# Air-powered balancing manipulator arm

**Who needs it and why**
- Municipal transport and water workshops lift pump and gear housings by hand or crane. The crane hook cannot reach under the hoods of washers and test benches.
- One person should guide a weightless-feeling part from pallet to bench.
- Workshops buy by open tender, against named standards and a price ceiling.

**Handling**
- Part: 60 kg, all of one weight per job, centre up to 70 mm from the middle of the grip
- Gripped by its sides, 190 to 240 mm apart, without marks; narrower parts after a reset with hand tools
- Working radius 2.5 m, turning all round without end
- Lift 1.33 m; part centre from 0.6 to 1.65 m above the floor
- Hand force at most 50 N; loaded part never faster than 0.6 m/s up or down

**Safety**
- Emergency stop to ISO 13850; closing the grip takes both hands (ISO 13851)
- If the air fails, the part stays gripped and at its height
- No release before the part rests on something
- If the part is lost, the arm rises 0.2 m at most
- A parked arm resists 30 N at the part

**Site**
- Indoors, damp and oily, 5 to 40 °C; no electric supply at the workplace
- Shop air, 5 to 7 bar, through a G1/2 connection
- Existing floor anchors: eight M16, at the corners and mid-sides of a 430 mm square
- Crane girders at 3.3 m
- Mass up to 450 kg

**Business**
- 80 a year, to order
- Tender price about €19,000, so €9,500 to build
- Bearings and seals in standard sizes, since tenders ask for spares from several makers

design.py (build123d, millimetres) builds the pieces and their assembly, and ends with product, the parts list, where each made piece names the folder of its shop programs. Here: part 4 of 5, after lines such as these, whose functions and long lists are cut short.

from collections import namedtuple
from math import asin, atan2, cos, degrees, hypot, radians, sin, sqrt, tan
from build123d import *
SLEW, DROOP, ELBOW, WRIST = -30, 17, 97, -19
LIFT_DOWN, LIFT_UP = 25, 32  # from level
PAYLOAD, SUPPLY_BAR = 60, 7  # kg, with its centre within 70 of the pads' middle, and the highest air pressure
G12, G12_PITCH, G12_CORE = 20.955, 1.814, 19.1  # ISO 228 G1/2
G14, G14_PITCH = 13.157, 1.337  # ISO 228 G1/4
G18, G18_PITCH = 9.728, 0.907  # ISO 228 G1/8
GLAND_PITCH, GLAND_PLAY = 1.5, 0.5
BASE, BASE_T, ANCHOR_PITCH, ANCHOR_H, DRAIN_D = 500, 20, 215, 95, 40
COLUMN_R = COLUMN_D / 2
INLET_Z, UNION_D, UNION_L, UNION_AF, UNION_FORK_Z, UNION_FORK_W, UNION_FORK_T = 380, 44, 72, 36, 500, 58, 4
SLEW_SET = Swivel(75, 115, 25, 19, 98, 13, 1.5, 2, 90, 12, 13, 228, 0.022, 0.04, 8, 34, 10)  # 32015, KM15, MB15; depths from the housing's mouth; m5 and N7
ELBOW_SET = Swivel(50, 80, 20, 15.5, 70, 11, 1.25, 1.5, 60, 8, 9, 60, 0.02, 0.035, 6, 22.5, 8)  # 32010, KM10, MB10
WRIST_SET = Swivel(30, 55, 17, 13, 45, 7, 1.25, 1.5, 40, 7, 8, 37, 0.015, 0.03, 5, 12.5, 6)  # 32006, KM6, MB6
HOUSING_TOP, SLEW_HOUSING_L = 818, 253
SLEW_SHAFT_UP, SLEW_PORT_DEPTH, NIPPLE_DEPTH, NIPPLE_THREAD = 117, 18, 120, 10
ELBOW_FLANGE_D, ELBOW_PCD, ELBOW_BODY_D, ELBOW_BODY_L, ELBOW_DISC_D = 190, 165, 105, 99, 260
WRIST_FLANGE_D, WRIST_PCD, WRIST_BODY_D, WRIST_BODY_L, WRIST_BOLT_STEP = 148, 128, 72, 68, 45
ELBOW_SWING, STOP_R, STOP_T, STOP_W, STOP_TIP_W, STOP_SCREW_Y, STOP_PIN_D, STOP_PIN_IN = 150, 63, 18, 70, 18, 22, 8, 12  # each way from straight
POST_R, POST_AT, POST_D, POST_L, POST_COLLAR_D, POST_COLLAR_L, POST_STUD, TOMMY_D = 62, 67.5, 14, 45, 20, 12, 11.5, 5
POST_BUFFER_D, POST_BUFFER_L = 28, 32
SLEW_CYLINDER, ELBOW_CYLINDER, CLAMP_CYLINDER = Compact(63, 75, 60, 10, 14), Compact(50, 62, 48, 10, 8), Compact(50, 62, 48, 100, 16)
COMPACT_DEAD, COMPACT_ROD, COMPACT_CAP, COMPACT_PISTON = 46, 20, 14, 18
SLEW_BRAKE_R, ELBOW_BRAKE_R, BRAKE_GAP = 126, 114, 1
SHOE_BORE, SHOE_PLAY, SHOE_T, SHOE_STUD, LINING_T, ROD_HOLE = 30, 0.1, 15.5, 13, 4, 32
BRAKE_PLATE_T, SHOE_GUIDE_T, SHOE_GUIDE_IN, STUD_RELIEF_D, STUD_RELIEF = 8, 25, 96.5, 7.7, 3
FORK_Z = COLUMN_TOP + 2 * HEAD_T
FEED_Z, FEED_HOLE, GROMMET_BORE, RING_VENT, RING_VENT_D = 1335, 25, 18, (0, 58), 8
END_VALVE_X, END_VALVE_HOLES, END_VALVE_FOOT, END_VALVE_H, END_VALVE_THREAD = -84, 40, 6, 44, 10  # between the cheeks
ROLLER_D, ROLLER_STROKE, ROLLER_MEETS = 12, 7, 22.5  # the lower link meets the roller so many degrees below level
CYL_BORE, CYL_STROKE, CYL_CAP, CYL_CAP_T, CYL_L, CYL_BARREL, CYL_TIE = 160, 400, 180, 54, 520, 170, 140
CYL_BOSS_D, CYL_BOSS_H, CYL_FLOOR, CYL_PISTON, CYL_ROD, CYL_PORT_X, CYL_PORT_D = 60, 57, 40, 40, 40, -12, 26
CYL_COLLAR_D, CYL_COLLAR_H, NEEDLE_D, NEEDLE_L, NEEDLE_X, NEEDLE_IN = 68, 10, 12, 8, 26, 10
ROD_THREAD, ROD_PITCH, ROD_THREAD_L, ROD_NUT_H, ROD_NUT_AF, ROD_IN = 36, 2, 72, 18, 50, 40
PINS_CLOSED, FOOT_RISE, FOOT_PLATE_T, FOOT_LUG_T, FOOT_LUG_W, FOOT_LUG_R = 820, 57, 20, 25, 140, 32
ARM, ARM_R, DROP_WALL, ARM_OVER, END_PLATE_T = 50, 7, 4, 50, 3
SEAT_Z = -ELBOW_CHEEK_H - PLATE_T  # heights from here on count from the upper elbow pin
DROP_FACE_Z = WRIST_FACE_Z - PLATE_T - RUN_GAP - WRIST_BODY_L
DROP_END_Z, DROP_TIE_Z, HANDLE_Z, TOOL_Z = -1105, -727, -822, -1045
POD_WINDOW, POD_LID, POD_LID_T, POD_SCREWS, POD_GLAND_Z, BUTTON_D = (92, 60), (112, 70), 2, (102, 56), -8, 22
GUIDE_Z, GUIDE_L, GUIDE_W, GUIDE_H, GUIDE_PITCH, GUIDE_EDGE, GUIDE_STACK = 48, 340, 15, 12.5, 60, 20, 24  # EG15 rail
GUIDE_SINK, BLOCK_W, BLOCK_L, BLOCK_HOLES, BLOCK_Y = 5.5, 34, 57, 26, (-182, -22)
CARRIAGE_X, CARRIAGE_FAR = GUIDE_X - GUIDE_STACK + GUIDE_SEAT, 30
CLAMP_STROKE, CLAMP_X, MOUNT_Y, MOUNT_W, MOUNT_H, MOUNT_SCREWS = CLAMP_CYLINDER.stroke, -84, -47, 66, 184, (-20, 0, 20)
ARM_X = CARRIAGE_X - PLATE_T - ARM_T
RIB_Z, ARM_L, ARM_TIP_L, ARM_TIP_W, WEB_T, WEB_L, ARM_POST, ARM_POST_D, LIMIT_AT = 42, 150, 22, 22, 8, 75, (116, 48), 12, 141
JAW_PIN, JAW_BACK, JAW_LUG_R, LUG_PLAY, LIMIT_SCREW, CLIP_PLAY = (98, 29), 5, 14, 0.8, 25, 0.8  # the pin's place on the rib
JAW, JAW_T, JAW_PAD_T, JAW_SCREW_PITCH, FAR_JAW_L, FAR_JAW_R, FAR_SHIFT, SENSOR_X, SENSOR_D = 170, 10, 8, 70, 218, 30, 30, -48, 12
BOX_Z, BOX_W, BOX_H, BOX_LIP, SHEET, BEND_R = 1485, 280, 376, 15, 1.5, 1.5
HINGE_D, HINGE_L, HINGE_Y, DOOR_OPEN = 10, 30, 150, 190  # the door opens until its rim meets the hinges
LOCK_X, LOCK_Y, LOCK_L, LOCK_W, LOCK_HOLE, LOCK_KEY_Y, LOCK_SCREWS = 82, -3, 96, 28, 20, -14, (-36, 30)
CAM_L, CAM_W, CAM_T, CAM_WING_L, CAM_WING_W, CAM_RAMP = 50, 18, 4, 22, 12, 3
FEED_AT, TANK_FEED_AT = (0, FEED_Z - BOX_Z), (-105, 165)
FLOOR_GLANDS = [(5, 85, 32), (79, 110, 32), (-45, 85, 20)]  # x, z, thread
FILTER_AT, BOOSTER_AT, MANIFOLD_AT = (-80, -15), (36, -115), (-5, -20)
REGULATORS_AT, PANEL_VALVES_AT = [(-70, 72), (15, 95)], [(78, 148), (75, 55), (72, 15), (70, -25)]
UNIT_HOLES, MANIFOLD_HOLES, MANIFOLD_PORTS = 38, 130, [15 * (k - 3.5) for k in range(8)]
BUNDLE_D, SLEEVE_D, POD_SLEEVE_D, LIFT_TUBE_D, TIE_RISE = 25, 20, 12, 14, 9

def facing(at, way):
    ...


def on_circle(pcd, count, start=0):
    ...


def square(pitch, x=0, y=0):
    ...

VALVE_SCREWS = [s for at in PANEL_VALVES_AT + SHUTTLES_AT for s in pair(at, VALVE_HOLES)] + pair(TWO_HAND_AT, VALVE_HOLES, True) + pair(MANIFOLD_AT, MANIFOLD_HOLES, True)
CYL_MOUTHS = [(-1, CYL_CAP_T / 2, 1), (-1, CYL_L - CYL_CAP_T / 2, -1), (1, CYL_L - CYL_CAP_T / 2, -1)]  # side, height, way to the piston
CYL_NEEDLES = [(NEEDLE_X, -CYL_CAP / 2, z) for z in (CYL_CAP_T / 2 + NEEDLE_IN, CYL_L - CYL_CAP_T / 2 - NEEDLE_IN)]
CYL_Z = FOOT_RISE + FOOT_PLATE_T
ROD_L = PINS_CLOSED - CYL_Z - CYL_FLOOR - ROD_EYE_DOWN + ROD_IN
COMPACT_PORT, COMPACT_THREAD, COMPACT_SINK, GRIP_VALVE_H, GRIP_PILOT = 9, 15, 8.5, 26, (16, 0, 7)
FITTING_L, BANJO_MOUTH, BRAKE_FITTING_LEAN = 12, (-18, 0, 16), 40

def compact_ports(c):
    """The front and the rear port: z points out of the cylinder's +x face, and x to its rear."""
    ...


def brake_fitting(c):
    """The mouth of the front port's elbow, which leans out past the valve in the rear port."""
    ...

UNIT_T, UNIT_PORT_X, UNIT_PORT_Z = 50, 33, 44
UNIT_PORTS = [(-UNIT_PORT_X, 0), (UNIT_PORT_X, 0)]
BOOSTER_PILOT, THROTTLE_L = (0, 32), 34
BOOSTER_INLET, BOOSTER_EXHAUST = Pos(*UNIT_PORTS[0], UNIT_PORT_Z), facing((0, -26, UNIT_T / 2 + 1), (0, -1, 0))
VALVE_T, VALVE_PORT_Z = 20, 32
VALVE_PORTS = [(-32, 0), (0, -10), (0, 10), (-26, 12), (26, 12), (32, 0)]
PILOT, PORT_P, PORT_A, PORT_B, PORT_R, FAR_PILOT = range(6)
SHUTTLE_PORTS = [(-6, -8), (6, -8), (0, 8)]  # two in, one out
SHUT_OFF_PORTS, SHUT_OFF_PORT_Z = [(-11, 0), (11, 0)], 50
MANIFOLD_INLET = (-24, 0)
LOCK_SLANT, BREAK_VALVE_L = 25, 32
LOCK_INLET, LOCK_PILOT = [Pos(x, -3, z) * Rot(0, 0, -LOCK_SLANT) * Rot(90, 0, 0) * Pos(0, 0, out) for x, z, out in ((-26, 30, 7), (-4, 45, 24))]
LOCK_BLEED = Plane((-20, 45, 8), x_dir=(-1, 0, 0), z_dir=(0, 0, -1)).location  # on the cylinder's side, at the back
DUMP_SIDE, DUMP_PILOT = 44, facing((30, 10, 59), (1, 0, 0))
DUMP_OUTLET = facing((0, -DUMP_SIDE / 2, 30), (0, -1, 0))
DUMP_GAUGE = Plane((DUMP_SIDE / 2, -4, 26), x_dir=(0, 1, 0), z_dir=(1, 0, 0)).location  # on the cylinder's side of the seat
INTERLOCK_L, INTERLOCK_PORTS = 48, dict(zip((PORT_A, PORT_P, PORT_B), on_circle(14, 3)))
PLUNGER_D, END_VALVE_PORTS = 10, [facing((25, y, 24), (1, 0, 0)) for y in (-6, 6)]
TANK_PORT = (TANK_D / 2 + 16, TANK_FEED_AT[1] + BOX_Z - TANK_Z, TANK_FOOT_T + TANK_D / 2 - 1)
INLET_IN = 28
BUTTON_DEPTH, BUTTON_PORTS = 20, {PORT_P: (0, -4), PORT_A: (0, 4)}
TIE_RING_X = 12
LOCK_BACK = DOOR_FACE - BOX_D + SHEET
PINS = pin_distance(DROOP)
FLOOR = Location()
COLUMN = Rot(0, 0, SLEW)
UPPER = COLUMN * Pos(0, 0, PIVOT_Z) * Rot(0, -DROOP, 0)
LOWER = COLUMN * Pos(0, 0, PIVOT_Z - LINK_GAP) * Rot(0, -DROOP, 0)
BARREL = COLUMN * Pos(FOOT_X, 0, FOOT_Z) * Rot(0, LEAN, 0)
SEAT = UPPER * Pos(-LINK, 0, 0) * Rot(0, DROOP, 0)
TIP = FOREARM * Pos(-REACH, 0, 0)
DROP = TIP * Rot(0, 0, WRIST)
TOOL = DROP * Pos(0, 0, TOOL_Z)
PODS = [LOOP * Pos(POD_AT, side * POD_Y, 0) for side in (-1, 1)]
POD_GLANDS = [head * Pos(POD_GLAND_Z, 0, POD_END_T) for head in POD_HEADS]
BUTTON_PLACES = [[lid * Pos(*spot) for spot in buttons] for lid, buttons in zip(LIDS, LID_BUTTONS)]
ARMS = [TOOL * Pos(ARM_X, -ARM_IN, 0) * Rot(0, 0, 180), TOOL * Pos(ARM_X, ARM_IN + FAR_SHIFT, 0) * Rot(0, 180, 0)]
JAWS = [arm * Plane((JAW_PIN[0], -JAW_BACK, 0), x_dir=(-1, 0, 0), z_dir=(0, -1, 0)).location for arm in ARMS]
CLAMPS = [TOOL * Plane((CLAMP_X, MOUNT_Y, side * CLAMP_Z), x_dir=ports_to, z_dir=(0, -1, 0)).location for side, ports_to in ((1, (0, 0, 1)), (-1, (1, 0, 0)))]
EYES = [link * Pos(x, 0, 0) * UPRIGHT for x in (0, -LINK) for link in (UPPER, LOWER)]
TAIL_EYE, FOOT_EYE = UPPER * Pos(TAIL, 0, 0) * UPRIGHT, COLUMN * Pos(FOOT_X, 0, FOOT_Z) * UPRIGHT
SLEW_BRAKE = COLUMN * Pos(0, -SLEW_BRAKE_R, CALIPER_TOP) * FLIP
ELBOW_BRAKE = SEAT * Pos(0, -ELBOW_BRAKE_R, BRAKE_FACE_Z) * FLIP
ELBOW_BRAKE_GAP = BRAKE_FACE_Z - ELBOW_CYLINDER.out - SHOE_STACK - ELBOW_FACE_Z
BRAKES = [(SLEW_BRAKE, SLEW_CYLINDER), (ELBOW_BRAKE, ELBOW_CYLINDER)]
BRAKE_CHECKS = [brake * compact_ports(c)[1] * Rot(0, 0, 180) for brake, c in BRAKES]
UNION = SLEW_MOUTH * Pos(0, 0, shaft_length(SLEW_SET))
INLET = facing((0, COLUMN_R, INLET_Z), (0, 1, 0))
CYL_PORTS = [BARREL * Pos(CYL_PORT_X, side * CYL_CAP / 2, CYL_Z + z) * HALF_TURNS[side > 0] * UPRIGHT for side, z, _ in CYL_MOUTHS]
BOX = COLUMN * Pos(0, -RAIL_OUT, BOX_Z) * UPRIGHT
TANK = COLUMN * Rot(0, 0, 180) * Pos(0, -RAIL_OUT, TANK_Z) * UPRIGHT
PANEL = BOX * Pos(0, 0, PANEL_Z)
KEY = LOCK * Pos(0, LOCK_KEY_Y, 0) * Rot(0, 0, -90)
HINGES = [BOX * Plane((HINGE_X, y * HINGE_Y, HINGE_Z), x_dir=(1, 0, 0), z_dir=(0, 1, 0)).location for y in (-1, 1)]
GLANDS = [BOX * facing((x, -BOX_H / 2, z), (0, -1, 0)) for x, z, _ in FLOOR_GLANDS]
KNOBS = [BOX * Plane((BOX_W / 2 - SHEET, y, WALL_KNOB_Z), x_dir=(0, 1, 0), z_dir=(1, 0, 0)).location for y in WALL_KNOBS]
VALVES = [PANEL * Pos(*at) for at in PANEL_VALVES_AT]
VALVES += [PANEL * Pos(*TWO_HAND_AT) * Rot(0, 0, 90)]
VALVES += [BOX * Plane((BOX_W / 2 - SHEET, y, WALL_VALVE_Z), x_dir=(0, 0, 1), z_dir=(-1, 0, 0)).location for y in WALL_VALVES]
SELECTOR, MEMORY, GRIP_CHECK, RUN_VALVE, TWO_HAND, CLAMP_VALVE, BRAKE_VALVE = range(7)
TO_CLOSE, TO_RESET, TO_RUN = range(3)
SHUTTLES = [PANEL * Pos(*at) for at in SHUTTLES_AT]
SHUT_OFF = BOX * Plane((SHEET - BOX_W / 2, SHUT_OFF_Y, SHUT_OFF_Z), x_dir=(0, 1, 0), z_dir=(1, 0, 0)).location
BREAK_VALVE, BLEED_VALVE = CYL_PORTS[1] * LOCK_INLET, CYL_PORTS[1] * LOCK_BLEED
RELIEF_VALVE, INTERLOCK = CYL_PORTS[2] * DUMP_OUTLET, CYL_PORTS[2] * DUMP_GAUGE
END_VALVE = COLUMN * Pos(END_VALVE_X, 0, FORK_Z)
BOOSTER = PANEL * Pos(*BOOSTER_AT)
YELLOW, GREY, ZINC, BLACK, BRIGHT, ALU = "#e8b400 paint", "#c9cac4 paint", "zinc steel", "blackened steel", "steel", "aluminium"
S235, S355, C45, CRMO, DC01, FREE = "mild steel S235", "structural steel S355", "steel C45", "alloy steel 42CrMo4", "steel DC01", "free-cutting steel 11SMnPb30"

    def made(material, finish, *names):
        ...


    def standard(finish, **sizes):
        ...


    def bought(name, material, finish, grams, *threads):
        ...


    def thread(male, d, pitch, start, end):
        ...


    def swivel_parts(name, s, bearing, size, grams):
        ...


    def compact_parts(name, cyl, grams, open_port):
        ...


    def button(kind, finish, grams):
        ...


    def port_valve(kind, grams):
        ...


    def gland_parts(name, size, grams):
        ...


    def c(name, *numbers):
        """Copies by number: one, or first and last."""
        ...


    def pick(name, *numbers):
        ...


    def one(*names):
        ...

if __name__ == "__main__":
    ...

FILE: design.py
    def at(frame, x=0.0, y=0.0, z=0.0):
        return [round(v, 4) for v in (frame * Pos(x, y, z)).position]

    def way(frame, x=0.0, y=0.0, z=1.0):
        return [round(v, 6) for v in ((frame * Pos(x, y, z)).position - frame.position).normalized()]

    def joined(how, first, *others):
        return [[first, other, how] for other in others]

    def paired(how, firsts, seconds):
        return [[a, b, how] for a, b in zip(firsts, seconds)]

    def hinge(name, on, moves, frame, axis, **more):
        return {"name": name, "type": "hinge", "on": on, "moves": moves, "at": at(frame), "axis": way(frame, *axis), **more}

    def slide(name, on, moves, frame, axis, **more):
        return {**hinge(name, on, moves, frame, axis, **more), "type": "slide"}

    X, Y, Z, NX, NY, NZ = (1, 0, 0), (0, 1, 0), (0, 0, 1), (-1, 0, 0), (0, -1, 0), (0, 0, -1)

    def put(names, frame=None, side=Z, travel=60):
        names = [names] if isinstance(names, str) else names
        return {"put": names, "from": way(frame, *side), "travel": travel} if frame else {"put": names}

    def led(name, frame, *moves):
        return {"put": [name], "path": [list(Vector(at(frame, *move)) - Vector(at(frame))) for move in moves]}

    def from_round(names, frame, places, rise):
        """Each comes in toward the axis and then along its bolt."""
        return [led(name, frame, (0, 0, rise), (2 * x, 2 * y, 0)) for name, (x, y) in zip(names, places)]

    def group(name, *steps):
        return {"group": name, "steps": list(steps)}

    def bearing(name, k):
        return pick(f"{name} bearing cup", k) + pick(f"{name} bearing cone", k)

    def eye_steps(k):
        near, far, eye = 2 * k - 1, 2 * k, EYES[k - 1]
        return [put(f"Circlip-{near}", eye, Z, 40), put(f"Distance sleeve-{k}", eye, NZ, 60), put(f"Circlip-{far}", eye, NZ, 40),
                put(pick("Eye bearing outer", near) + pick("Eye bearing inner", near), eye, Z, 40), put(pick("Eye bearing outer", far) + pick("Eye bearing inner", far), eye, NZ, 40)]

    def pin_steps(pin, eye, cap):
        return [put(pin, eye, Z, 130), put(f"Pin cap-{cap}", eye, Z, 20), put(f"Pin screw-{cap}", eye, Z, 30),
                put(f"Pin cap-{cap + 1}", eye, NZ, 20), put(f"Pin screw-{cap + 1}", eye, NZ, 30)]

    def eye_parts(first, last):
        return (c("Link pin", first, last) + c("Distance sleeve", first, last)
                + [n for name in ("Eye bearing inner", "Pin cap", "Pin screw") for n in c(name, 2 * first - 1, 2 * last)])

    def eye_housings(*eyes):
        return pick("Link boss", *eyes) + [n for k in eyes for name in ("Eye bearing outer", "Circlip") for n in c(name, 2 * k - 1, 2 * k)]

    def arm_parts(k):
        return pick("Arm foot", k) + pick("Arm web", k) + pick("Arm post", k) + c("Arm rib", 2 * k - 1, 2 * k) + c("Limit screw", 2 * k - 1, 2 * k) + [f"Jaw pin-{k}", f"Pin clip-{k + 1}"]

    def arm_steps(k, plate, pad):
        arm, jaw = ARMS[k - 1], JAWS[k - 1]
        return [group(f"arm {k}", put(f"Arm foot-{k}"), put(f"Arm web-{k}", arm, X), put(f"Arm rib-{2 * k - 1}", arm, Z), put(f"Arm post-{k}", arm, NZ),
                      put(f"Arm rib-{2 * k}", arm, NZ), put(c("Limit screw", 2 * k - 1, 2 * k), arm, Y, 40)),
                group(f"jaw {k}", put(plate), put(c("Jaw lug", 2 * k - 1, 2 * k), jaw, NZ), put(pad, jaw, Z), put(c("Pad screw", 9 * k - 8, 9 * k), jaw, Z, 25),
                      *[put("Part sensor-1", jaw, NZ, 30)] * (k == 1))]

    def pod_steps(k):
        pod = PODS[k - 1]
        return group(f"button box {k}", put(f"Button box-{k}"), put(f"Button box end-{k}", pod, X), put(f"Button box head-{k}", pod, NX),
                     put(f"Button stub-{k}", pod, (0, 2 * k - 3, 0)))

    def lid_steps(k, lid, buttons, nuts):
        pod = PODS[k - 1]
        return [group(f"buttons {k}", put(lid), put(f"Button shield-{k}", pod), put([f"Push button-{k}", *buttons], pod, Z, 40), put(nuts, pod, NZ, 40)),
                put(f"@buttons {k}", pod, Z, 50), put(c("Lid screw", 4 * k - 3, 4 * k), pod, Z, 15), put(f"Button gland-{k}", pod, NX, 15)]

    def hose(d, *spots, finish="black rubber"):
        """Spots are (body, frame, point), with the hose's direction as a fourth where it is held."""
        points = [Vector(at(s[1], *s[2])) for s in spots]
        free = lambda k: list(((points[k + 1] - points[k]).normalized() + (points[k] - points[k - 1]).normalized()).normalized())
        return {"d": d, "finish": finish, "through": [[s[0], list(p), way(s[1], *s[3]) if len(s) > 3 else free(k)] for k, (s, p) in enumerate(zip(spots, points))]}

    def tied(body, tie, aside=0.0, along=NX):
        return body, tie, (TIE_RING_X, aside, TIE_RISE + BUNDLE_D / 2), along

    def jumper(d, start, end, *via):
        """A tube in the box between two ports, each (frame, point) with z out of the port."""
        return hose(d, ("column", *start, Z), *[("column", BOX, p) for p in via], ("column", *end, NZ), finish="blue plastic")

    def unit_port(where, k):
        return PANEL * Pos(*where), (*UNIT_PORTS[k], UNIT_PORT_Z)

    def valve_port(valve, k):
        return VALVES[valve], (*VALVE_PORTS[k], VALVE_PORT_Z)

    def shuttle_port(shuttle, k):
        return SHUTTLES[shuttle], (*SHUTTLE_PORTS[k], VALVE_PORT_Z)

    def shut_off_port(k):
        return SHUT_OFF, (*SHUT_OFF_PORTS[k], SHUT_OFF_PORT_Z)

    def knob_port(knob, up):
        return KNOBS[knob] * Pos(0, 0, -12) * Rot(0, 90 * up, 0), (0, 0, 20)

    def outlet(k):
        return PANEL * Pos(*MANIFOLD_AT), (0, MANIFOLD_PORTS[k], VALVE_PORT_Z)

    def to_gland(d, start, gland, aside, *via):
        x, z, _ = FLOOR_GLANDS[gland]
        return jumper(d, start, (BOX * facing((x + aside[0], 8 - BOX_H / 2, z + aside[1]), Y), (0, 0, 0)), *via)

    def feed_end(k):
        """Where a tube to or from the end valve leaves the valve plate's grommet."""
        return PANEL * Pos(*FEED_AT), (*TUBES_IN_FEED[k], 6)

    def interlock_port(k):
        return INTERLOCK * Pos(*INTERLOCK_PORTS[k], INTERLOCK_L)

    def from_sleeve(d, place, port, *via):
        return hose(d, ("barrel", CYL_PORTS[1] * Pos(*SLEEVE_END), (place[0], 0, -place[1]), Y), *[("barrel", CYL_PORTS[1], p) for p in via], mouth("barrel", port))

    def mouth(body, frame):
        """A hose's end in a push-in mouth, whose z points out."""
        return body, frame, (0, 0, 0), NZ

    BUNDLE_MAINS, BUNDLE_SIGNALS, SLEEVE_PLACES = square(6), on_circle(20, 9), [(0, -3), *on_circle(15, 10, 36)[:4]]
    HOSE_IN_FEED, TUBES_IN_FEED = -2.5, [(-2.2, 6.2), (2.2, 6.2)]  # across and up from the grommets' centre
    SLEEVE_END = (-50, -105, 32)
    ELBOW_RANGE = [-ELBOW_SWING - ELBOW, ELBOW_SWING - ELBOW]
    post_gap = 2 * degrees(asin((POST_D + POST_BUFFER_D) / 4 / POST_R))
    WRIST_RANGE = [post_gap - POST_AT - WRIST, 360 - post_gap - POST_AT - WRIST]
    rock_out = degrees(asin((JAW_BACK + ARM_TIP_W - LIMIT_SCREW) / (LIMIT_AT + 3 - JAW_PIN[0])))
    rock_in = [degrees(asin(JAW_BACK / back)) for back in (JAW / 2, FAR_JAW_L - JAW / 2)]
    lift_unit = "tie-rod air cylinder, short body, 160 bore x 400 stroke, cushioned, low-friction seals, two ports in the front cap, 10 bar"
    guide_unit, eye_unit = "linear guide EG15, rail 340 with two blocks", "sealed full-complement roller bearing SL04 5005, 25 x 47 x 30"
    union_unit, hinge_unit, lock_unit = "rotary union, one passage, G1/2 to 12 mm tube, 10 bar", "weld-on lift-off hinge 10 x 60", "flat cabinet lock, quarter turn, with detents"
    end_unit = f"roller plunger valve 3/2, normally open, shuts at 1.5 of {ROLLER_STROKE} mm, 4 mm tube, 8 bar"
    bundle_end = ("tool", DROP, (-ARM / 2 - TIE_RISE - BUNDLE_D / 2 - 6, 0, DROP_TIE_Z - 45))

    def from_bundle(x, y):
        return "tool", DROP, (bundle_end[2][0] + x, y, bundle_end[2][2]), NZ

    def button_port(pod, k, port, along=Z):
        return "tool", BUTTON_PLACES[pod][k], (*BUTTON_PORTS[port], -BUTTON_DEPTH), along

    def to_button(pod, place, k, port, *via):
        return hose(4, ("tool", POD_GLANDS[pod], (*square(4)[place], -8), NZ), *[("tool", PODS[pod], p) for p in via], button_port(pod, k, port))

    def between_buttons(pod, start, end, *via):
        return hose(4, button_port(pod, *start, NZ), *[("tool", PODS[pod], p) for p in via], button_port(pod, *end))

    def brake_port(k, rear):
        (frame, cyl), body = BRAKES[k], ("caliper", "seat")[k]
        return mouth(body, BRAKE_CHECKS[k] * facing(BANJO_MOUTH, NX) if rear else frame * brake_fitting(cyl))

    def clamp_port(k, rear):
        return mouth("tool", CLAMPS[k] * compact_ports(CLAMP_CYLINDER)[rear] * Pos(0, 0, FITTING_L if rear else GRIP_VALVE_H))

    def pilot_tube(body, valve, cyl):
        """From a non-return valve's pilot to the cylinder's other port."""
        return hose(4, (body, valve, GRIP_PILOT, X), (body, valve, (COMPACT_DEAD + cyl.stroke - 2 * COMPACT_PORT - 6, *GRIP_PILOT[1:]), X))

    product = {
        "name": "Pneumatic balancing manipulator",
        "yearly": 80,
        "pieces": {
            **made(S235, YELLOW, "Base plate", "Pedestal tube", "Base rib", "Pedestal flange", "Housing flange", "Column ring", "Steady ring", "Head plate", "Bracket plate",
                   "Bracket gusset", "Bracket lug", "Mounting rail", "Caliper plate", "Caliper bridge", "Caliper jaw", "Elbow brake plate", "Shoe guide", "Fork cheek", "Fork bridge", "Cheek spacer",
                   "Foot plate", "Foot lug", "Elbow cheek", "Elbow plate", "Forearm flange", "End plate", "Wrist flange", "Drop tube", "Tool stub", "Tool pad",
                   "Handle plate", "Handle arm", "Handle loop", "Button box", "Button box end", "Button box head", "Button stub", "Frame plate",
                   "Carriage plate", "Yoke bar", "Cylinder mount", "Arm foot", "Arm rib", "Arm web", "Arm post", "Jaw plate", "Far jaw plate", "Jaw lug",
                   "Hand hole cover", "Union fork"),
            **made(S235, "black paint", "Button lid", "Stop lid"),
            **made(DC01, "black paint", "Button shield"),
            **made(S355, YELLOW, "Slew housing", "Column tube", "Upper link", "Lower link", "Link boss", "Forearm", "Elbow housing", "Wrist sleeve", "Stop dog", "Stop striker"),
            **made(S355, BRIGHT, "Slew shaft"),
            **made(C45, YELLOW, "Elbow shaft", "Wrist shaft"),
            **made(CRMO, BRIGHT, "Link pin", "Tail pin", "Foot pin"),
            **made(CRMO, ZINC, "Yoke pin", "Jaw pin"),
            **made(C45, ZINC, "Rod eye", "Knuckle"),
            **made(S235, ZINC, "Slew disc", "Elbow disc", "Lock cam", "Valve plate"),
            **made(FREE, ZINC, "Distance sleeve", "Plate spacer"),
            "Brake shoe": {"folder": "brake_shoe", "material": FREE, "finish": ZINC, "threads": [thread(True, 10, 1.5, -STUD_RELIEF, -SHOE_STUD)]},
            "Stop post": {"folder": "stop_post", "material": C45, "finish": BLACK, "threads": [thread(True, 10, 1.5, -STUD_RELIEF, -POST_STUD)]},
            **made(FREE, "#5c5c60 paint", "Pin cap"),
            **made("aluminium 6061-T6", ALU, "Elbow cap", "Wrist cap"),
            **made("aluminium 6061-T6", YELLOW, "Jaw riser"),
            **made("TPU", "#e6cc5c plastic", "Jaw pad", "Far jaw pad"),
            **made(DC01, GREY, "Box shell", "Box top", "Box floor", "Door"),
            **made("rubber NR", "black rubber", "Stop buffer"),
            **made("acetal (POM)", "black plastic", "Friction ring"),
            **made("foam", "black rubber", "Door gasket"),
            **standard(ZINC, Anchor_stud=f"ROD M16x{ANCHOR_H}", Anchor_washer="ISO7089 M16", Anchor_nut="ISO4032 M16", Disc_screw="ISO10642 M6x18", Pin_screw="ISO10642 M8x20",
                       Cover_screw="ISO7380 M5x8", Lid_screw="ISO7380 M4x6", Pin_clip="DIN6799 10", Cam_screw="ISO7380 M5x10", Lock_screw="ISO7380 M4x6", Box_screw="ISO4762 M8x30",
                       Regulator_screw="ISO4762 M5x55", Valve_screw="ISO4762 M4x25", End_valve_screw="ISO4762 M5x12", Wall_nut="ISO4032 M4"),
            **standard(BLACK, Flange_washer="ISO7089 M16", Flange_screw="ISO4762 M16x60", Flange_nut="ISO4032 M16", Stop_screw="ISO4762 M8x40", Striker_screw="ISO4762 M8x20",
                       Caliper_screw="ISO4762 M8x50", Guide_screw="ISO4762 M8x35",
                       Slew_brake_screw="ISO4762 M6x55", Elbow_brake_screw="ISO7380 M8x30", Head_washer="ISO7089 M12", Head_screw="ISO4762 M12x60", Head_nut="ISO4032 M12", Foot_screw="ISO4762 M16x45",
                       Seat_screw="ISO4762 M10x35", Long_seat_screw="ISO4762 M10x55", Seat_nut="ISO4032 M10", Forearm_screw="ISO4762 M10x45",
                       Short_forearm_screw="ISO4762 M10x30", Forearm_nut="ISO4032 M10", Wrist_screw="ISO4762 M8x35", Wrist_nut="ISO4032 M8", Handle_screw="ISO4762 M8x80",
                       Handle_nut="ISO7040 M8", Frame_screw="ISO4762 M10x25", Rail_screw="ISO4762 M4x16", Block_screw="ISO4762 M4x12", Mount_screw="ISO4762 M6x25",
                       Clamp_screw="ISO7380 M8x25", Arm_screw="ISO4762 M8x20", Far_arm_screw="ISO4762 M8x55", Limit_screw=f"ISO4762 M6x{LIMIT_SCREW}",
                       Pad_screw="ISO7380 M5x12", Wall_screw="ISO4762 M4x25", Receiver_screw="ISO4762 M8x20", Tie_screw="ISO7380 M4x8"),
            **standard(YELLOW, Cheek_screw="ISO10642 M8x30"),
            "Head dowel": bought("slotted spring pin ISO 8752, 10 x 30", "spring steel", BLACK, 11),
            "Frame dowel": bought("slotted spring pin ISO 8752, 6 x 20", "spring steel", BLACK, 3),
            "Stop pin": bought("slotted spring pin ISO 8752, 8 x 24", "spring steel", BLACK, 6),
            "Caliper pin": bought("shoulder screw ISO 7379, 10 x 16, M8", CRMO, BLACK, 24, thread(True, 8, 1.25, 0, -13)),
            "Post buffer": bought("rubber bush 14 x 28 x 32, 70 Shore A", "rubber NR", "black rubber", 17),
            "Wave spring": {**bought("nested wave spring washer 65 x 78, free height 9, 600 N at 5", "spring steel", BLACK, 16), "flexible": True},
            **swivel_parts("Slew", SLEW_SET, 32015, 15, (620, 290, 360, 35, 70)),
            **swivel_parts("Elbow", ELBOW_SET, 32010, 10, (250, 120, 140, 16, 28)),
            **swivel_parts("Wrist", WRIST_SET, 32006, 6, (115, 55, 43, 8, 14)),
            **compact_parts("Caliper", SLEW_CYLINDER, (560, 230), 1),
            **compact_parts("Brake", ELBOW_CYLINDER, (380, 150), 1),
            **compact_parts("Clamp", CLAMP_CYLINDER, (800, 390), 0),
            "Grip valve": port_valve("for 6 mm tube", 25),
            "Brake check valve": port_valve("with banjo for 6 mm tube", 30),
            "Bleed valve": port_valve("with manual override and a 2 mm exhaust throttle", 30),
            **gland_parts("Bundle", 32, 22), **gland_parts("Sleeve", 32, 22), **gland_parts("Tube", 20, 10),
            "Button gland": bought("conduit gland M20 x 1.5", "PA6", "black plastic", 10, thread(True, 20, GLAND_PITCH, 0, -8)),
            "Eye bearing outer": bought(eye_unit, "bearing steel 100Cr6", BRIGHT, 130),

            "Eye bearing inner": bought(eye_unit, "bearing steel 100Cr6", BRIGHT, 90),
            "Circlip": {**bought("internal circlip DIN 472, 47 x 1.75", "spring steel", BLACK, 7), "flexible": True},
            "Pin bush": bought("PTFE-lined wrapped bush 25 x 28 x 25", "phosphor bronze", "bronze", 24),
            "Lift cylinder": bought(lift_unit, "aluminium 6063-T6", ALU, 13500, *[thread(False, 16, 2, (x, y, 0), (x, y, 30)) for x, y in square(CYL_TIE)],
                                    *[thread(False, CYL_PORT_D, G12_PITCH, (CYL_PORT_X, side * CYL_CAP / 2, z), (CYL_PORT_X, side * (CYL_CAP / 2 - 18), z)) for side, z, _ in CYL_MOUTHS],
                                    *[thread(False, NEEDLE_D, 1, (x, y, z), (x, y + NEEDLE_L + 3, z)) for x, y, z in CYL_NEEDLES]),
            "Cushion screw": bought("cushion needle screw M12 x 1, supplied in the cylinder", FREE, BLACK, 6, thread(True, NEEDLE_D, 1, 0, -NEEDLE_L)),
            "Lift rod": bought(lift_unit, C45, "chrome", 7600, thread(True, ROD_THREAD, ROD_PITCH, ROD_L - ROD_THREAD_L, ROD_L)),
            "Rod nut": bought("piston rod nut M36 x 2", C45, ZINC, 160, thread(False, ROD_THREAD, ROD_PITCH, 0, ROD_NUT_H)),
            "Silencer": bought("sintered silencer G3/4", "brass C360", "brass", 45, thread(True, CYL_PORT_D, G12_PITCH, 0, -12)),
            "Lock valve": bought("lock-up valve G3/4, 10 bar, with gauge port, shuts when its pilot falls below 3.5 bar", "aluminium A380", "#e2e2dc paint", 620, thread(True, CYL_PORT_D, G12_PITCH, 0, -14),
                                 thread(False, G12, G12_PITCH, at(LOCK_INLET), at(LOCK_INLET, z=-13)), thread(False, G18, G18_PITCH, at(LOCK_BLEED), at(LOCK_BLEED, z=-9))),
            "Hose break valve": bought("hose-break valve (air fuse) G1/2 to 14 mm tube, shuts at 900 Nl/min out of the thread, 10 bar", "aluminium 6061-T6", ALU, 45, thread(True, G12, G12_PITCH, 0, -10)),
            "Dump valve": bought("air-piloted poppet valve 2/2, normally shut, G3/4 to G1/2, with gauge port, 10 bar", "aluminium A380", ALU, 290, thread(True, CYL_PORT_D, G12_PITCH, 0, -14),
                                 thread(False, G12, G12_PITCH, at(DUMP_OUTLET), at(DUMP_OUTLET, z=-13)), thread(False, G18, G18_PITCH, at(DUMP_GAUGE), at(DUMP_GAUGE, z=-9))),
            "Relief valve": bought("diaphragm relief valve G1/2, adjustable 0.5 to 4 bar, 3000 Nl/min at 1 bar over", "aluminium A380", ALU, 190, thread(True, G12, G12_PITCH, 0, -10)),
            "Interlock valve": bought("screw-in pressure threshold valve 5/2, G1/8, adjustable 0.5 to 4 bar, 4 mm tube", "aluminium 6061-T6", ALU, 60, thread(True, G18, G18_PITCH, 0, -7)),
            "End valve": bought(end_unit, "aluminium A380", ALU, 90),
            "End plunger": bought(end_unit, C45, BRIGHT, 25),
            "Feed throttle": bought("lockable throttle G1/4 for 10 mm tube, 10 bar", "brass C360", "nickel", 45, thread(True, G14, G14_PITCH, 0, -8)),
            "Exhaust throttle": bought("lockable exhaust throttle with silencer G1/4, 10 bar", "brass C360", "brass", 30, thread(True, G14, G14_PITCH, 0, -8)),
            "Brake lining": bought("woven holding-brake lining, friction 0.5, disc 29 x 4", "bakelite", "#8a7648 plastic", 5),
            "Grease nipple": bought("grease nipple M8, DIN 71412", FREE, ZINC, 5, thread(True, 8, 1.25, 0, -6)),
            "Union rotor": bought(union_unit, C45, BRIGHT, 90, thread(True, G12, G12_PITCH, 0, -12)),
            "Union body": bought(union_unit, "aluminium 6061-T6", ALU, 190),
            "Air inlet": bought("bulkhead quick-coupling plug, G1/2 body, for 12 mm tube", "brass C360", "brass", 90, thread(True, G12, G12_PITCH, 0, -10)),
            "Shaft fitting": bought("push-in fitting G1/2 for 12 mm tube", "brass C360", "nickel", 45, thread(True, G12, G12_PITCH, 0, -12)),
            "Guide rail": bought(guide_unit, "bearing steel 100Cr6", BRIGHT, 425),
            "Guide block": bought(guide_unit, "bearing steel 100Cr6", BLACK, 150, *[thread(False, 4, 0.7, (x, y, GUIDE_STACK), (x, y, GUIDE_STACK - 7)) for x, y in square(BLOCK_HOLES)]),
            "Part sensor": bought("plunger valve 5/2, M12 x 1 body, switches at 1.5 of 5 mm, 4 mm tube, 8 bar", "brass C360", "nickel", 55, thread(True, SENSOR_D, 1, 0, JAW_T + 3)),
            "Push button": button("push-button valve 3/2 with guard collar", "black plastic", 44),
            "Release button": button("push-button valve 3/2 with guard collar", "black plastic", 44),
            "Start button": button("push-button valve 3/2 with guard collar", "#2c8a48 plastic", 44),
            "Park button": button("push-button valve 3/2, normally open, with guard collar", "black plastic", 44),
            "Stop button": button("emergency-stop valve 3/2, normally open, latching mushroom head, twist to release", "#c0281e plastic", 55),
            "Button nut": bought("push-button ring nut M22 x 1", "PA6", "black plastic", 2, thread(False, BUTTON_D, 1, 0, 5)),
            "Tube plug": bought("tube plug 30 x 30", "LDPE", "black plastic", 4),
            "Hinge pin": bought(hinge_unit, S235, GREY, 38),
            "Hinge knuckle": bought(hinge_unit, S235, GREY, 18),
            "Lock body": bought(lock_unit, "zinc", "chrome", 110, *[thread(False, 4, 0.7, (0, y, 0), (0, y, 6)) for y in LOCK_SCREWS]),
            "Lock barrel": bought(lock_unit, "zinc", "#28585c paint", 18, thread(False, 5, 0.8, -LOCK_BACK - CAM_T + 0.2, 12 - LOCK_BACK - CAM_T)),
            "Filter regulator": bought("filter regulator G1/2, 5 micron, 0.5 to 8.5 bar, with gauge", "aluminium A380", "#d8d8d2 paint", 520),
            "Precision regulator": bought("precision regulator G1/4, 0.1 to 4 bar, lockable knob, with gauge", "aluminium A380", "#d8d8d2 paint", 340),
            "Volume booster": bought("air-piloted precision regulator (volume booster) G1/2, relieves 1500 Nl/min, 10 bar", "aluminium A380", "#d8d8d2 paint", 420,
                                     *[thread(False, G14, G14_PITCH, at(port), at(port, z=-10)) for port in (BOOSTER_INLET, BOOSTER_EXHAUST)]),
            "Shut-off valve": bought("shut-off and dump valve 3/2 G3/8, for a padlock, with a non-return valve in its inlet, 10 bar", "aluminium A380", ALU, 240),
            "Manifold": bought("manifold, eight outlets, 10 bar", "aluminium 6061-T6", ALU, 230),
            "Selector valve": bought("selector valve 3/2, two air pilots, detented (memory), G1/8, 8 bar", "aluminium A380", ALU, 170),
            "Grip memory": bought("spool valve 5/2, two air pilots, detented (memory), G1/8, 8 bar", "aluminium A380", ALU, 170),
            "Run valve": bought("air-piloted spool valve 3/2, normally shut, springs back below 4 bar or on its second pilot, G1/8, 8 bar", "aluminium A380", ALU, 170),
            "Grip pressure valve": bought("pressure threshold valve 3/2, normally shut, adjustable 1 to 6 bar, G1/8", "aluminium A380", ALU, 170),
            "Two-hand block": bought("two-hand control block, ISO 13851 type III A, both inputs within 0.5 s, G1/8, 8 bar", "aluminium A380", ALU, 200),
            "Clamp valve": bought("air-piloted spool valve 5/3, spring centred, centre exhausted, G1/8, 8 bar", "aluminium A380", ALU, 190),
            "Brake valve": bought("air-piloted spool valve 5/2, springs back below 3.5 bar or on its second pilot, G1/8, 8 bar", "aluminium A380", ALU, 170),
            "Shuttle valve": bought("shuttle (OR) valve, 4 mm tube, 8 bar", "PA6", "black plastic", 25),
            "Flow control": bought("panel-mounted one-way flow control valve, 6 mm tube", "brass C360", "nickel", 60, thread(True, 12, 1, 0, 10)),
            "Panel nut": bought("panel nut M12 x 1", "brass C360", "nickel", 5, thread(False, 12, 1, 0, 5)),
            "Grommet": bought("rubber grommet for a 25 mm hole", "rubber EPDM", "black rubber", 3),
            "Air receiver": bought("air receiver 8 litres, 10 bar, with safety valve and drain", S235, YELLOW, 5300),
            "Hose tie": bought("screw-mount cable tie, 25 mm bundle", "PA6", "black plastic", 5),
        },
        "bodies": {
            "pedestal": one("Base plate"),
            "column": one("Slew shaft", "Slew tab washer", "Slew locknut", "Union rotor", "Shaft fitting", "Column tube", "Column ring", "Steady ring",
                          "Bracket plate", "Caliper plate", "Shut-off valve", "Selector valve", "Grip memory", "Run valve", "Grip pressure valve", "Two-hand block", "Clamp valve",
                          "Brake valve", "End valve", "Feed throttle", "Exhaust throttle",
                          "Fork bridge", "Cheek spacer", "Foot pin", "Box shell", "Box top", "Box floor", "Valve plate", "Filter regulator", "Volume booster",
                          "Manifold", "Bundle gland", "Sleeve gland", "Tube gland", "Bundle gland nut", "Sleeve gland nut", "Tube gland nut", "Air receiver")
            + [n for name in ("Slew bearing cone", "Head plate", "Bracket gusset", "Bracket lug", "Caliper pin", "Fork cheek", "Head dowel", "Hinge pin",
                              "Precision regulator", "End valve screw", "Flow control", "Panel nut") for n in c(name, 1, 2)] + c("Shuttle valve", 1, 3)
            + [n for name in ("Mounting rail", "Head washer", "Head screw", "Head nut", "Plate spacer", "Box screw", "Receiver screw") for n in c(name, 1, 4)]
            + ["Hand hole cover-2"] + c("Cover screw", 3, 4) + c("Cheek screw", 1, 8) + eye_parts(1, 2) + c("Pin cap", 11, 12) + c("Pin screw", 11, 12)
            + c("Regulator screw", 1, 8) + c("Valve screw", 1, len(VALVE_SCREWS)) + c("Wall screw", 1, 6) + c("Wall nut", 1, 6) + c("Grommet", 1, 4),
            "end plunger": one("End plunger"),
            "caliper": one("Caliper bridge", "Caliper jaw", "Caliper cylinder", "Brake check valve") + ["Brake lining-3"] + c("Caliper screw", 1, 2) + c("Slew brake screw", 1, 4),
            "slew shoe": one("Caliper rod", "Brake shoe", "Brake lining"),
            "door": one("Door", "Door gasket", "Lock body") + c("Hinge knuckle", 1, 2) + c("Lock screw", 1, 2),
            "lock": one("Lock barrel", "Lock cam", "Cam screw"),
            "upper link": one("Upper link", "Tail pin") + eye_housings(1, 3) + c("Pin cap", 9, 10) + c("Pin screw", 9, 10),
            "lower link": one("Lower link") + eye_housings(2, 4) + c("Hose tie", 1, 3) + c("Tie screw", 1, 3),
            "barrel": one("Lift cylinder", "Foot plate", "Foot lug", "Pin bush", "Silencer", "Lock valve", "Hose break valve", "Bleed valve", "Dump valve", "Relief valve", "Interlock valve")
            + c("Foot screw", 1, 4) + c("Cushion screw", 1, 2),
            "rod": one("Lift rod", "Rod nut", "Rod eye") + ["Pin bush-2"],
            "seat": one("Elbow plate", "Elbow housing", "Elbow cap", "Elbow seal", "Elbow brake plate", "Brake cylinder", "Shoe guide", "Stop dog", "Stop pin")
            + [n for name in ("Stop screw", "Stop buffer", "Elbow cheek", "Long seat screw", "Elbow bearing cup", "Guide screw") for n in c(name, 1, 2)]
            + c("Cheek spacer", 2, 3) + c("Cheek screw", 9, 12) + eye_parts(3, 4) + c("Seat screw", 1, 4) + c("Seat nut", 1, 8) + ["Brake check valve-2"] + c("Elbow brake screw", 1, 4),
            "elbow shoe": ["Brake rod-1", "Brake shoe-2", "Brake lining-2"],
            "forearm": one("Forearm", "Forearm flange", "Elbow shaft", "Elbow tab washer", "Elbow locknut", "Elbow disc", "Wrist flange", "Wrist shaft", "Wrist tab washer", "Wrist locknut",
                           "Stop striker", "Stop post", "Wave spring", "Friction ring")
            + [n for name in ("Elbow bearing cone", "End plate", "Short forearm screw", "Wrist bearing cone", "Striker screw") for n in c(name, 1, 2)] + ["Stop pin-2"]
            + c("Forearm screw", 1, 4) + c("Forearm nut", 1, 4) + c("Wrist screw", 1, 6) + c("Wrist nut", 1, 6) + c("Hose tie", 4, 6) + c("Tie screw", 4, 6),
            "tool": one("Drop tube", "Wrist sleeve", "Wrist cap", "Wrist seal", "Tool stub", "Tool pad", "Handle arm", "Tube plug", "Handle loop", "Frame plate", "Cylinder mount", "Jaw riser",
                        "Post buffer", "Stop lid", "Button lid", "Stop button", "Release button", "Start button", "Park button")
            + [n for name in ("Wrist bearing cup", "Handle plate", "Button box", "Button box end", "Button box head", "Button stub", "Button gland", "Frame screw",
                              "Frame dowel", "Guide rail", "Clamp cylinder", "Grip valve", "Push button", "Button shield") for n in c(name, 1, 2)]
            + [n for name in ("Handle screw", "Handle nut") for n in c(name, 1, 4)] + c("Button nut", 1, 6)
            + [n for name in ("Lid screw", "Clamp screw", "Far arm screw") for n in c(name, 1, 8)]
            + ["Wrist flange-2", "End plate-3", "Stop post-2"] + c("Hose tie", 7, 9) + c("Wrist screw", 7, 12) + c("Wrist nut", 7, 12) + c("Rail screw", 1, 12) + c("Mount screw", 1, 3)
            + c("Tie screw", 7, 9) + arm_parts(2),
            "carriage": one("Carriage plate", "Yoke pin", "Pin clip") + c("Guide block", 1, 4) + c("Block screw", 1, 16) + c("Yoke bar", 1, 2) + c("Clamp rod", 1, 2) + c("Knuckle", 1, 2)
            + c("Arm screw", 1, 8) + arm_parts(1),
            "near jaw": one("Jaw plate", "Jaw pad", "Part sensor") + c("Jaw lug", 1, 2) + c("Pad screw", 1, 9),
            "far jaw": one("Far jaw plate", "Far jaw pad") + c("Jaw lug", 3, 4) + c("Pad screw", 10, 18),
        },
        # MAG fillet welds on the structure, TIG on the box and the handle.
        # The column is welded in a jig that holds its tube true to the slew shaft, and its head plate square to it.
        # All screws above the pedestal, the shoes, the stop posts and the knuckles go in with medium threadlocker. The handle's lock nuts are tightened to 6 N m only.
        "joins": [
            *joined("weld", "Pedestal tube-1", "Base plate-1", "Pedestal flange-1", *c("Base rib", 1, 4)), *joined("weld", "Base plate-1", *c("Base rib", 1, 4)),
            *joined("weld", "Slew housing-1", "Housing flange-1"), *joined("weld", "Slew shaft-1", "Column ring-1", "Steady ring-1"),
            *joined("weld", "Column tube-1", *one("Column ring", "Steady ring", "Head plate", "Bracket plate", "Caliper plate"), *c("Bracket gusset", 1, 2), *c("Mounting rail", 1, 4)),
            *joined("weld", "Bracket plate-1", *c("Bracket gusset", 1, 2), *c("Bracket lug", 1, 2)),
            *joined("weld", "Head plate-2", *c("Fork cheek", 1, 2)), *[j for plate in c("Head plate", 1, 2) for j in joined("press", plate, *c("Head dowel", 1, 2))],
            # each boss is welded all round on both sides: at the pivot it is part of the upper link's section
            *joined("weld", "Upper link-1", *pick("Link boss", 1, 3)), *joined("weld", "Lower link-1", *pick("Link boss", 2, 4)),
            *[[f"Link boss-{(k + 1) // 2}", f"{part}-{k}", how] for k in range(1, 9) for part, how in (("Circlip", "snap"), ("Eye bearing outer", "press"))],
            *[j for name, housing, shaft in (("Slew", "Slew housing-1", "Slew shaft-1"), ("Elbow", "Elbow housing-1", "Elbow shaft-1"), ("Wrist", "Wrist sleeve-1", "Wrist shaft-1"))
              for j in joined("press", housing, f"{name} seal-1", *c(f"{name} bearing cup", 1, 2)) + joined("press", shaft, f"{name} bearing cone-1")],
            ["Hand hole cover-1", "Union fork-1", "weld"], ["Foot plate-1", "Foot lug-1", "weld"], ["Foot lug-1", "Pin bush-1", "press"], ["Rod eye-1", "Pin bush-2", "press"],
            *paired("glue", c("Brake shoe", 1, 2) + one("Caliper jaw"), c("Brake lining", 1, 3)), *joined("weld", "Elbow plate-1", *c("Elbow cheek", 1, 2)),
            *paired("press", one("Elbow housing", "Stop dog", "Elbow shaft", "Stop striker"), pick("Stop pin", 1, 1, 2, 2)),
            *joined("glue", "Stop dog-1", *c("Stop buffer", 1, 2)), ["Stop post-2", "Post buffer-1", "glue"],
            *joined("weld", "Forearm-1", "Forearm flange-1", "Wrist flange-1", *c("End plate", 1, 2)),  # 5 mm all round the flanges; the toe in front of the elbow's is ground smooth
            *joined("weld", "Drop tube-1", "Wrist flange-2", "End plate-3", "Tool stub-1"), ["Tool stub-1", "Tool pad-1", "weld"],  # 5 mm all round, at both ends of the stub
            *[j for plate in one("Tool pad", "Frame plate") for j in joined("press", plate, *c("Frame dowel", 1, 2))],
            *joined("weld", "Handle arm-1", "Handle plate-1", "Handle loop-1"), *joined("weld", "Handle loop-1", *c("Button stub", 1, 2)),
            ["Handle arm-1", "Tube plug-1", "press"],  # the plug holds by its ribs
            *[j for k in (1, 2) for j in joined("weld", f"Button box-{k}", f"Button box end-{k}", f"Button box head-{k}", f"Button stub-{k}")],
            *paired("weld", one("Button lid", "Stop lid"), c("Button shield", 1, 2)), *joined("weld", "Carriage plate-1", *c("Yoke bar", 1, 2)),
            *[j for k in (1, 2) for part in ("Arm foot", "Arm web", "Arm post") for j in joined("weld", f"{part}-{k}", *c("Arm rib", 2 * k - 1, 2 * k))],
            *paired("weld", c("Arm foot", 1, 2), c("Arm web", 1, 2)), *joined("weld", "Jaw plate-1", *c("Jaw lug", 1, 2)), *joined("weld", "Far jaw plate-1", *c("Jaw lug", 3, 4)),
            *paired("snap", c("Pin clip", 1, 3), ["Yoke pin-1", *c("Jaw pin", 1, 2)]),
            *joined("weld", "Box shell-1", "Box top-1", "Box floor-1", *c("Hinge pin", 1, 2)), *joined("weld", "Door-1", *c("Hinge knuckle", 1, 2)), ["Door-1", "Door gasket-1", "glue"],
            *paired("press", c("Grommet", 1, 4), one("Column tube", "Box shell", "Box shell", "Valve plate")),  # each holds by a lip behind its hole
        ],
        "joints": [
            hinge("slew", "pedestal", "column", Pos(0, 0, HOUSING_TOP - SLEW_HOUSING_L / 2), Z, holds_by="hand"),  # endless
            hinge("lift", "column", "upper link", UPPER, Y, range=[DROOP - LIFT_DOWN, DROOP + LIFT_UP]),
            hinge("lower pivot", "column", "lower link", LOWER, Y),
            hinge("levelling", "upper link", "seat", SEAT, Y),
            hinge("cylinder foot", "column", "barrel", BARREL, Y),
            slide("stroke", "barrel", "rod", BARREL * Pos(0, 0, CYL_Z + CYL_L), Z, range=[PINS_CLOSED - PINS, PINS_CLOSED + CYL_STROKE - PINS]),
            slide("end plunger", "column", "end plunger", END_VALVE * Pos(0, 0, END_VALVE_H), NZ, range=[0, ROLLER_STROKE]),
            hinge("elbow", "seat", "forearm", SEAT * Pos(0, 0, SEAT_Z - ELBOW_BODY_L / 2), Z, range=ELBOW_RANGE, holds_by="hand"),
            hinge("wrist", "forearm", "tool", TIP * Pos(0, 0, DROP_FACE_Z + WRIST_BODY_L / 2), Z, range=WRIST_RANGE, holds_by=one("Friction ring", "Wrist sleeve")),
            slide("clamp", "tool", "carriage", TOOL * Pos(CARRIAGE_X, 0, 0), Y, range=[0, CLAMP_STROKE]),
            hinge("near jaw", "carriage", "near jaw", ARMS[0] * Pos(*JAW_PIN), Z, range=[-rock_in[0], rock_out], holds_by="load"),
            hinge("far jaw", "tool", "far jaw", ARMS[1] * Pos(*JAW_PIN), Z, range=[-rock_in[1], rock_out], holds_by="load"),
            slide("caliper float", "column", "caliper", SLEW_BRAKE, NZ, range=[0, BRAKE_GAP], holds_by="load"),
            slide("slew brake", "caliper", "slew shoe", SLEW_BRAKE, Z, range=[0, 2 * BRAKE_GAP], after={"caliper float": BRAKE_GAP}),
            slide("elbow brake", "seat", "elbow shoe", ELBOW_BRAKE, Z, range=[0, ELBOW_BRAKE_GAP]),
            hinge("door", "column", "door", HINGES[0], NZ, range=[0, DOOR_OPEN], holds_by="hand"),
            hinge("lock", "door", "lock", KEY, Z, range=[0, 90], holds_by=one("Lock barrel", "Lock body")),
        ],
        "loops": [{"between": ["lower link", "seat"], "at": at(EYES[3]), "axis": way(COLUMN, *Y)},
                  {"between": ["rod", "upper link"], "at": at(TAIL_EYE), "axis": way(COLUMN, *Y)}],
        "followers": [{"joint": "end plunger", "between": one("End plunger", "Lower link"), "toward": -1}],
        "stops": [*[{"joint": "elbow", "at": a, "between": one("Stop striker", "Stop buffer")} for a in ELBOW_RANGE],
                  *[{"joint": "wrist", "at": a, "between": one("Stop post", "Post buffer")} for a in WRIST_RANGE],
                  *[{"joint": "clamp", "at": a, "between": one("Clamp rod", "Clamp cylinder")} for a in (0, CLAMP_STROKE)],
                  {"joint": "caliper float", "at": 0, "between": one("Caliper bridge", "Caliper plate")},
                  {"joint": "caliper float", "at": BRAKE_GAP, "between": ["Brake lining-3", "Slew disc-1"]},
                  {"joint": "slew brake", "at": 2 * BRAKE_GAP, "between": one("Brake lining", "Slew disc")},
                  {"joint": "elbow brake", "at": ELBOW_BRAKE_GAP, "between": ["Brake lining-2", "Elbow disc-1"]}],
        # Slew, elbow and wrist are moved by hand. Clamp (both cylinders) and brakes are rated at 5 bar, with their peak at 7 bar.
        # The lift's figure is for the top of its travel at 4 bar, where its regulators end: so it can't overload the arm.
        # The brakes park the arm: at 5 bar the slew holds 195 N m and the elbow 56 N m. A swing is stopped by the hands that drive it.
        # The lift only floats the load, and the hand sets its speed up to the throttles' limit; its brake is the lock valve, which traps the air
        "drives": [{"joint": "lift", "by": one("Lift cylinder", "Lift rod"), "rated": 2640, "peak": 2640, "speed": 20, "brake": True},
                   {"joint": "clamp", "by": one("Clamp cylinder", "Clamp rod"), "rated": 1650, "peak": 2300, "speed": 80},
                   {"joint": "slew brake", "by": one("Caliper cylinder", "Caliper rod"), "rated": 1550, "peak": 2180, "speed": 20},
                   {"joint": "elbow brake", "by": one("Brake cylinder", "Brake rod"), "rated": 980, "peak": 1370, "speed": 20}],
        "tools": [{"on": "Frame plate-1", "at": at(TOOL, ARM_X - JAW_PIN[0], FAR_SHIFT / 2, 0), "payload_kg": PAYLOAD}],
        # There is no electric supply. The one rail is shop air, 5 to 7 bar: 120 Nl/min on average, and 630 while the load rises at full speed.
        #   Supply: inlet > rotary union > slew shaft > 12 mm hose > filter regulator > shut-off valve > manifold, backed by the receiver.
        #     Turned off, the shut-off valve dumps manifold and receiver; the bleed valve's override then lets the arm down.
        #   Lift: manifold > empty (1.8 bar) and loaded (2.85 bar) regulators > selector > booster's pilot. Manifold > feed throttle > booster > 14 mm tube >
        #     hose-break valve > lock valve > rod side. The feed throttle (630 Nl/min) and the booster's exhaust throttle (700) keep the loaded arm under
        #     0.6 m/s either way, so only a burst tube shuts the hose-break valve (900). The loaded pressure is set for one weight of part.
        #   Clamp: clamp valve > two flow controls (metering in) > bundle > both cylinders. The grip valves keep the jaws shut if a tube bursts.
        #   Brakes: brake valve > two 6 mm tubes to the slew brake, and two through the bundle to the elbow brake. The line that frees them also pilots
        #     the lock valve. Without a signal the lift locks and both brakes go on; their check valves keep them on without air.
        #   Signals, 4 mm. Manifold > stop button > all other buttons: Stop locks the lift, brakes the arm and halts the jaws, and the grip is kept.
        #     Run: park button at rest > run valve > brake valve, and > third shuttle > the run valve's own pilot; start button > third shuttle.
        #       Stop, Park, a lost part or air below 4 bar breaks this hold, and only Start, on the handle, makes it again (ISO 13850).
        #     Close: both push buttons > two-hand block > first shuttle > clamp valve. The jaws stop as soon as a hand lets go.
        #       Two-hand block > grip pressure valve (open above 4 bar in the gripping line) > sets the grip memory.
        #     Gripped: manifold > grip memory, set > part sensor, pressed > selector to loaded, and > first shuttle, which holds the clamp shut.
        #       The memory keeps its place without air, so the grip is back on the supply before Start can work.
        #     Empty: grip memory, reset > selector to empty, and > dump valve, which opens the cylinder to the relief valve (1.95 bar), past the lock valve.
        #     Release: release button, held > brake valve's second pilot, which locks the lift, and > end valve > interlock, screwed on at the cylinder.
        #       Above 1.9 bar the cylinder still bears the load: > bleed valve, and the arm sinks at 90 mm/s until the load rests.
        #       Below it: > clamp valve to open, and > second shuttle > resets the memory.
        #       The lower link shuts the end valve 2 degrees before the piston lands: a load with nothing under it stays there, gripped and on air.
        #       Only air that has passed all three valves opens the jaws, so a pulled tube can't.
        #     Part lost or missed: part sensor, not pressed > run valve's second pilot, which locks the lift, and > second shuttle > resets the memory.
        #       A part that slides out uncovers the sensor while the pads still hold it, and the arm rises about 0.1 m; one that is gone at once, 0.3 m.
        # Where two tubes leave one port or one end of the bundle, a push-in Y-piece joins them
        "cables": [
            hose(12, ("pedestal", INLET, (0, 0, -INLET_IN), NZ), ("pedestal", FLOOR, (0, 0, INLET_Z + COLUMN_R - INLET_IN), Z), ("pedestal", UNION, (0, 0, UNION_L), NZ), finish="blue plastic"),
            hose(12, ("column", COLUMN, (0, 0, HOUSING_TOP + SLEW_SHAFT_UP + 22), Z), ("column", COLUMN, (0, 10, FEED_Z - 70), Z), ("column", COLUMN, (0, -60, FEED_Z + HOSE_IN_FEED), NY),
                 ("column", BOX * Pos(*FEED_AT), (0, HOSE_IN_FEED, 70), Z), ("column", BOX, (-78, -107, 143)), ("column", BOX, (-103, -61, 136)), ("column", *unit_port(FILTER_AT, 0), NZ), finish="blue plastic"),
            hose(10, ("column", TANK, TANK_PORT, X), ("column", BOX, (-155, TANK_FEED_AT[1], -215)), ("column", BOX, (*TANK_FEED_AT, -60), Z), ("column", BOX, (*TANK_FEED_AT, 70), Z),
                 ("column", BOX, (-60, 100, 160)), ("column", *outlet(7), NZ)),
            jumper(10, unit_port(FILTER_AT, 1), shut_off_port(0), (-55, 12, 112)), jumper(10, shut_off_port(1), (PANEL * Pos(*MANIFOLD_AT), (*MANIFOLD_INLET, VALVE_PORT_Z))),
            # balance
            jumper(6, outlet(6), unit_port(REGULATORS_AT[0], 0), (-41, 32, 87)), jumper(6, outlet(5), unit_port(REGULATORS_AT[1], 0), (-2, 36, 89)),
            jumper(6, unit_port(REGULATORS_AT[0], 1), valve_port(SELECTOR, PORT_P), (37, 132, 84)), jumper(6, unit_port(REGULATORS_AT[1], 1), valve_port(SELECTOR, PORT_R), (79, 131, 94)),
            jumper(6, valve_port(SELECTOR, PORT_A), (BOOSTER, (*BOOSTER_PILOT, UNIT_T + 6)), (67, 42, 88)),
            jumper(10, outlet(4), (BOOSTER * BOOSTER_INLET, (0, 0, THROTTLE_L)), (-3, -42, 178)), to_gland(LIFT_TUBE_D, unit_port(BOOSTER_AT, 1), 1, SLEEVE_PLACES[0], (72, -131, 95)),
            # clamp and brake valves
            jumper(6, outlet(3), valve_port(CLAMP_VALVE, PORT_P)), jumper(6, outlet(2), valve_port(BRAKE_VALVE, PORT_P), (53, -88, 83)),
            jumper(6, valve_port(CLAMP_VALVE, PORT_A), knob_port(1, -1), (71, -79, 56), (111, -80, 21)), jumper(6, valve_port(CLAMP_VALVE, PORT_B), knob_port(0, -1), (76, 6, 57)),
            to_gland(6, knob_port(0, 1), 0, BUNDLE_MAINS[1], (-4, 106, 166)), to_gland(6, knob_port(1, 1), 0, BUNDLE_MAINS[3], (74, 59, 78), (23, -107, 104)),
            to_gland(6, valve_port(BRAKE_VALVE, PORT_A), 2, (0, 3.2), (59, -109, 94), (-19, -144, 81)), to_gland(6, valve_port(BRAKE_VALVE, PORT_B), 2, (0, -3.2), (67, -139, 53)),
            to_gland(6, valve_port(BRAKE_VALVE, PORT_A), 0, BUNDLE_MAINS[0], (68, -122, 99)), to_gland(6, valve_port(BRAKE_VALVE, PORT_B), 0, BUNDLE_MAINS[2], (62, -140, 68)),
            # signals to and from the tool: park, release, part held, part lost, both grip buttons, the buttons' supply, the sensor's supply, start
            to_gland(4, valve_port(RUN_VALVE, PORT_P), 0, BUNDLE_SIGNALS[0], (45, -102, 75)), to_gland(4, valve_port(BRAKE_VALVE, FAR_PILOT), 0, BUNDLE_SIGNALS[1]),
            to_gland(4, shuttle_port(TO_CLOSE, 1), 0, BUNDLE_SIGNALS[2], (42, -93, 98)), to_gland(4, valve_port(RUN_VALVE, FAR_PILOT), 0, BUNDLE_SIGNALS[3], (15, -152, 103)),
            to_gland(4, valve_port(TWO_HAND, PORT_P), 0, BUNDLE_SIGNALS[4], (-22, -128, 82)), to_gland(4, valve_port(TWO_HAND, PILOT), 0, BUNDLE_SIGNALS[5]),
            to_gland(4, outlet(1), 0, BUNDLE_SIGNALS[6], (12, -115, 97)), to_gland(4, valve_port(MEMORY, PORT_A), 0, BUNDLE_SIGNALS[7], (61, -63, 89)),
            to_gland(4, shuttle_port(TO_RUN, 1), 0, BUNDLE_SIGNALS[8], (-38, -145, 123)),
            # signals to and from the lift cylinder: lock valve, release, load rests, dump valve
            to_gland(4, valve_port(BRAKE_VALVE, PORT_A), 1, SLEEVE_PLACES[1]), to_gland(4, feed_end(1), 1, SLEEVE_PLACES[2]),
            to_gland(4, valve_port(CLAMP_VALVE, FAR_PILOT), 1, SLEEVE_PLACES[3]), to_gland(4, valve_port(MEMORY, PORT_B), 1, SLEEVE_PLACES[4]),
            # release: up the column to the end valve, and back
            jumper(4, valve_port(BRAKE_VALVE, FAR_PILOT), feed_end(0), (45, -143, 119)),
            *[hose(4, ("column", *feed_end(k), NZ), ("column", COLUMN, (x, -62, FEED_Z + up), Y), ("column", COLUMN, (2 * x, -10, FEED_Z + 90), Z),
                   ("column", COLUMN, (-8, END_VALVE_PORTS[k].position.Y, FORK_Z - 10), Z), mouth("column", END_VALVE * END_VALVE_PORTS[k]), finish="blue plastic")
              for k, (x, up) in enumerate(TUBES_IN_FEED)],
            # run
            jumper(4, valve_port(RUN_VALVE, PORT_A), valve_port(BRAKE_VALVE, PILOT), (66, -49, 73)), jumper(4, valve_port(RUN_VALVE, PORT_A), shuttle_port(TO_RUN, 0), (-33, -122, 79)),
            jumper(4, shuttle_port(TO_RUN, 2), valve_port(RUN_VALVE, PILOT), (0, -41, 82)),
            # close and hold
            jumper(4, valve_port(TWO_HAND, PORT_A), shuttle_port(TO_CLOSE, 0)), jumper(4, shuttle_port(TO_CLOSE, 2), valve_port(CLAMP_VALVE, PILOT), (61, 29, 126)),
            jumper(4, valve_port(TWO_HAND, PORT_A), valve_port(GRIP_CHECK, PORT_P), (41, -15, 75)), jumper(4, knob_port(1, 1), valve_port(GRIP_CHECK, PILOT), (98, 70, 71)),
            jumper(4, outlet(0), valve_port(MEMORY, PORT_P), (45, -33, 71)), jumper(4, valve_port(GRIP_CHECK, PORT_A), valve_port(MEMORY, PILOT), (76, 69, 122)),
            jumper(4, shuttle_port(TO_CLOSE, 1), valve_port(SELECTOR, PILOT), (36, -21, 80)),
            # reset
            jumper(4, valve_port(RUN_VALVE, FAR_PILOT), shuttle_port(TO_RESET, 0), (87, 63, 78)), jumper(4, valve_port(CLAMP_VALVE, FAR_PILOT), shuttle_port(TO_RESET, 1), (92, 26, 103)),
            jumper(4, shuttle_port(TO_RESET, 2), valve_port(MEMORY, FAR_PILOT), (97, 72, 76)), jumper(4, valve_port(MEMORY, PORT_B), valve_port(SELECTOR, FAR_PILOT)),
            # to the lift cylinder
            hose(SLEEVE_D, ("column", GLANDS[1], (0, 0, -8), Z), ("column", GLANDS[1], (0, 0, 30), Z), ("column", COLUMN, (105, -185, 1182)), ("column", COLUMN, (190, -175, 1142)),
                 ("column", COLUMN, (278, -160, 1180)), ("barrel", BARREL, (-52, -140, 170)), ("barrel", BARREL, (-56, -126, 350)), ("barrel", CYL_PORTS[1], SLEEVE_END, Y)),
            from_sleeve(LIFT_TUBE_D, SLEEVE_PLACES[0], BREAK_VALVE * Pos(0, 0, BREAK_VALVE_L)), from_sleeve(4, SLEEVE_PLACES[1], CYL_PORTS[1] * LOCK_PILOT),
            from_sleeve(4, SLEEVE_PLACES[2], interlock_port(PORT_P), (-81, -42, -13), (-94, -15, -170)), from_sleeve(4, SLEEVE_PLACES[3], interlock_port(PORT_B), (-88, -45, -11), (-94, -22, -175)),
            from_sleeve(4, SLEEVE_PLACES[4], CYL_PORTS[2] * DUMP_PILOT, (-90, -34, -6), (-96, -2, -195)),
            hose(4, ("barrel", BLEED_VALVE, GRIP_PILOT, X), ("barrel", CYL_PORTS[1], (-82, 27, -51)), ("barrel", CYL_PORTS[1], (-94, 8, -170)), mouth("barrel", interlock_port(PORT_A))),
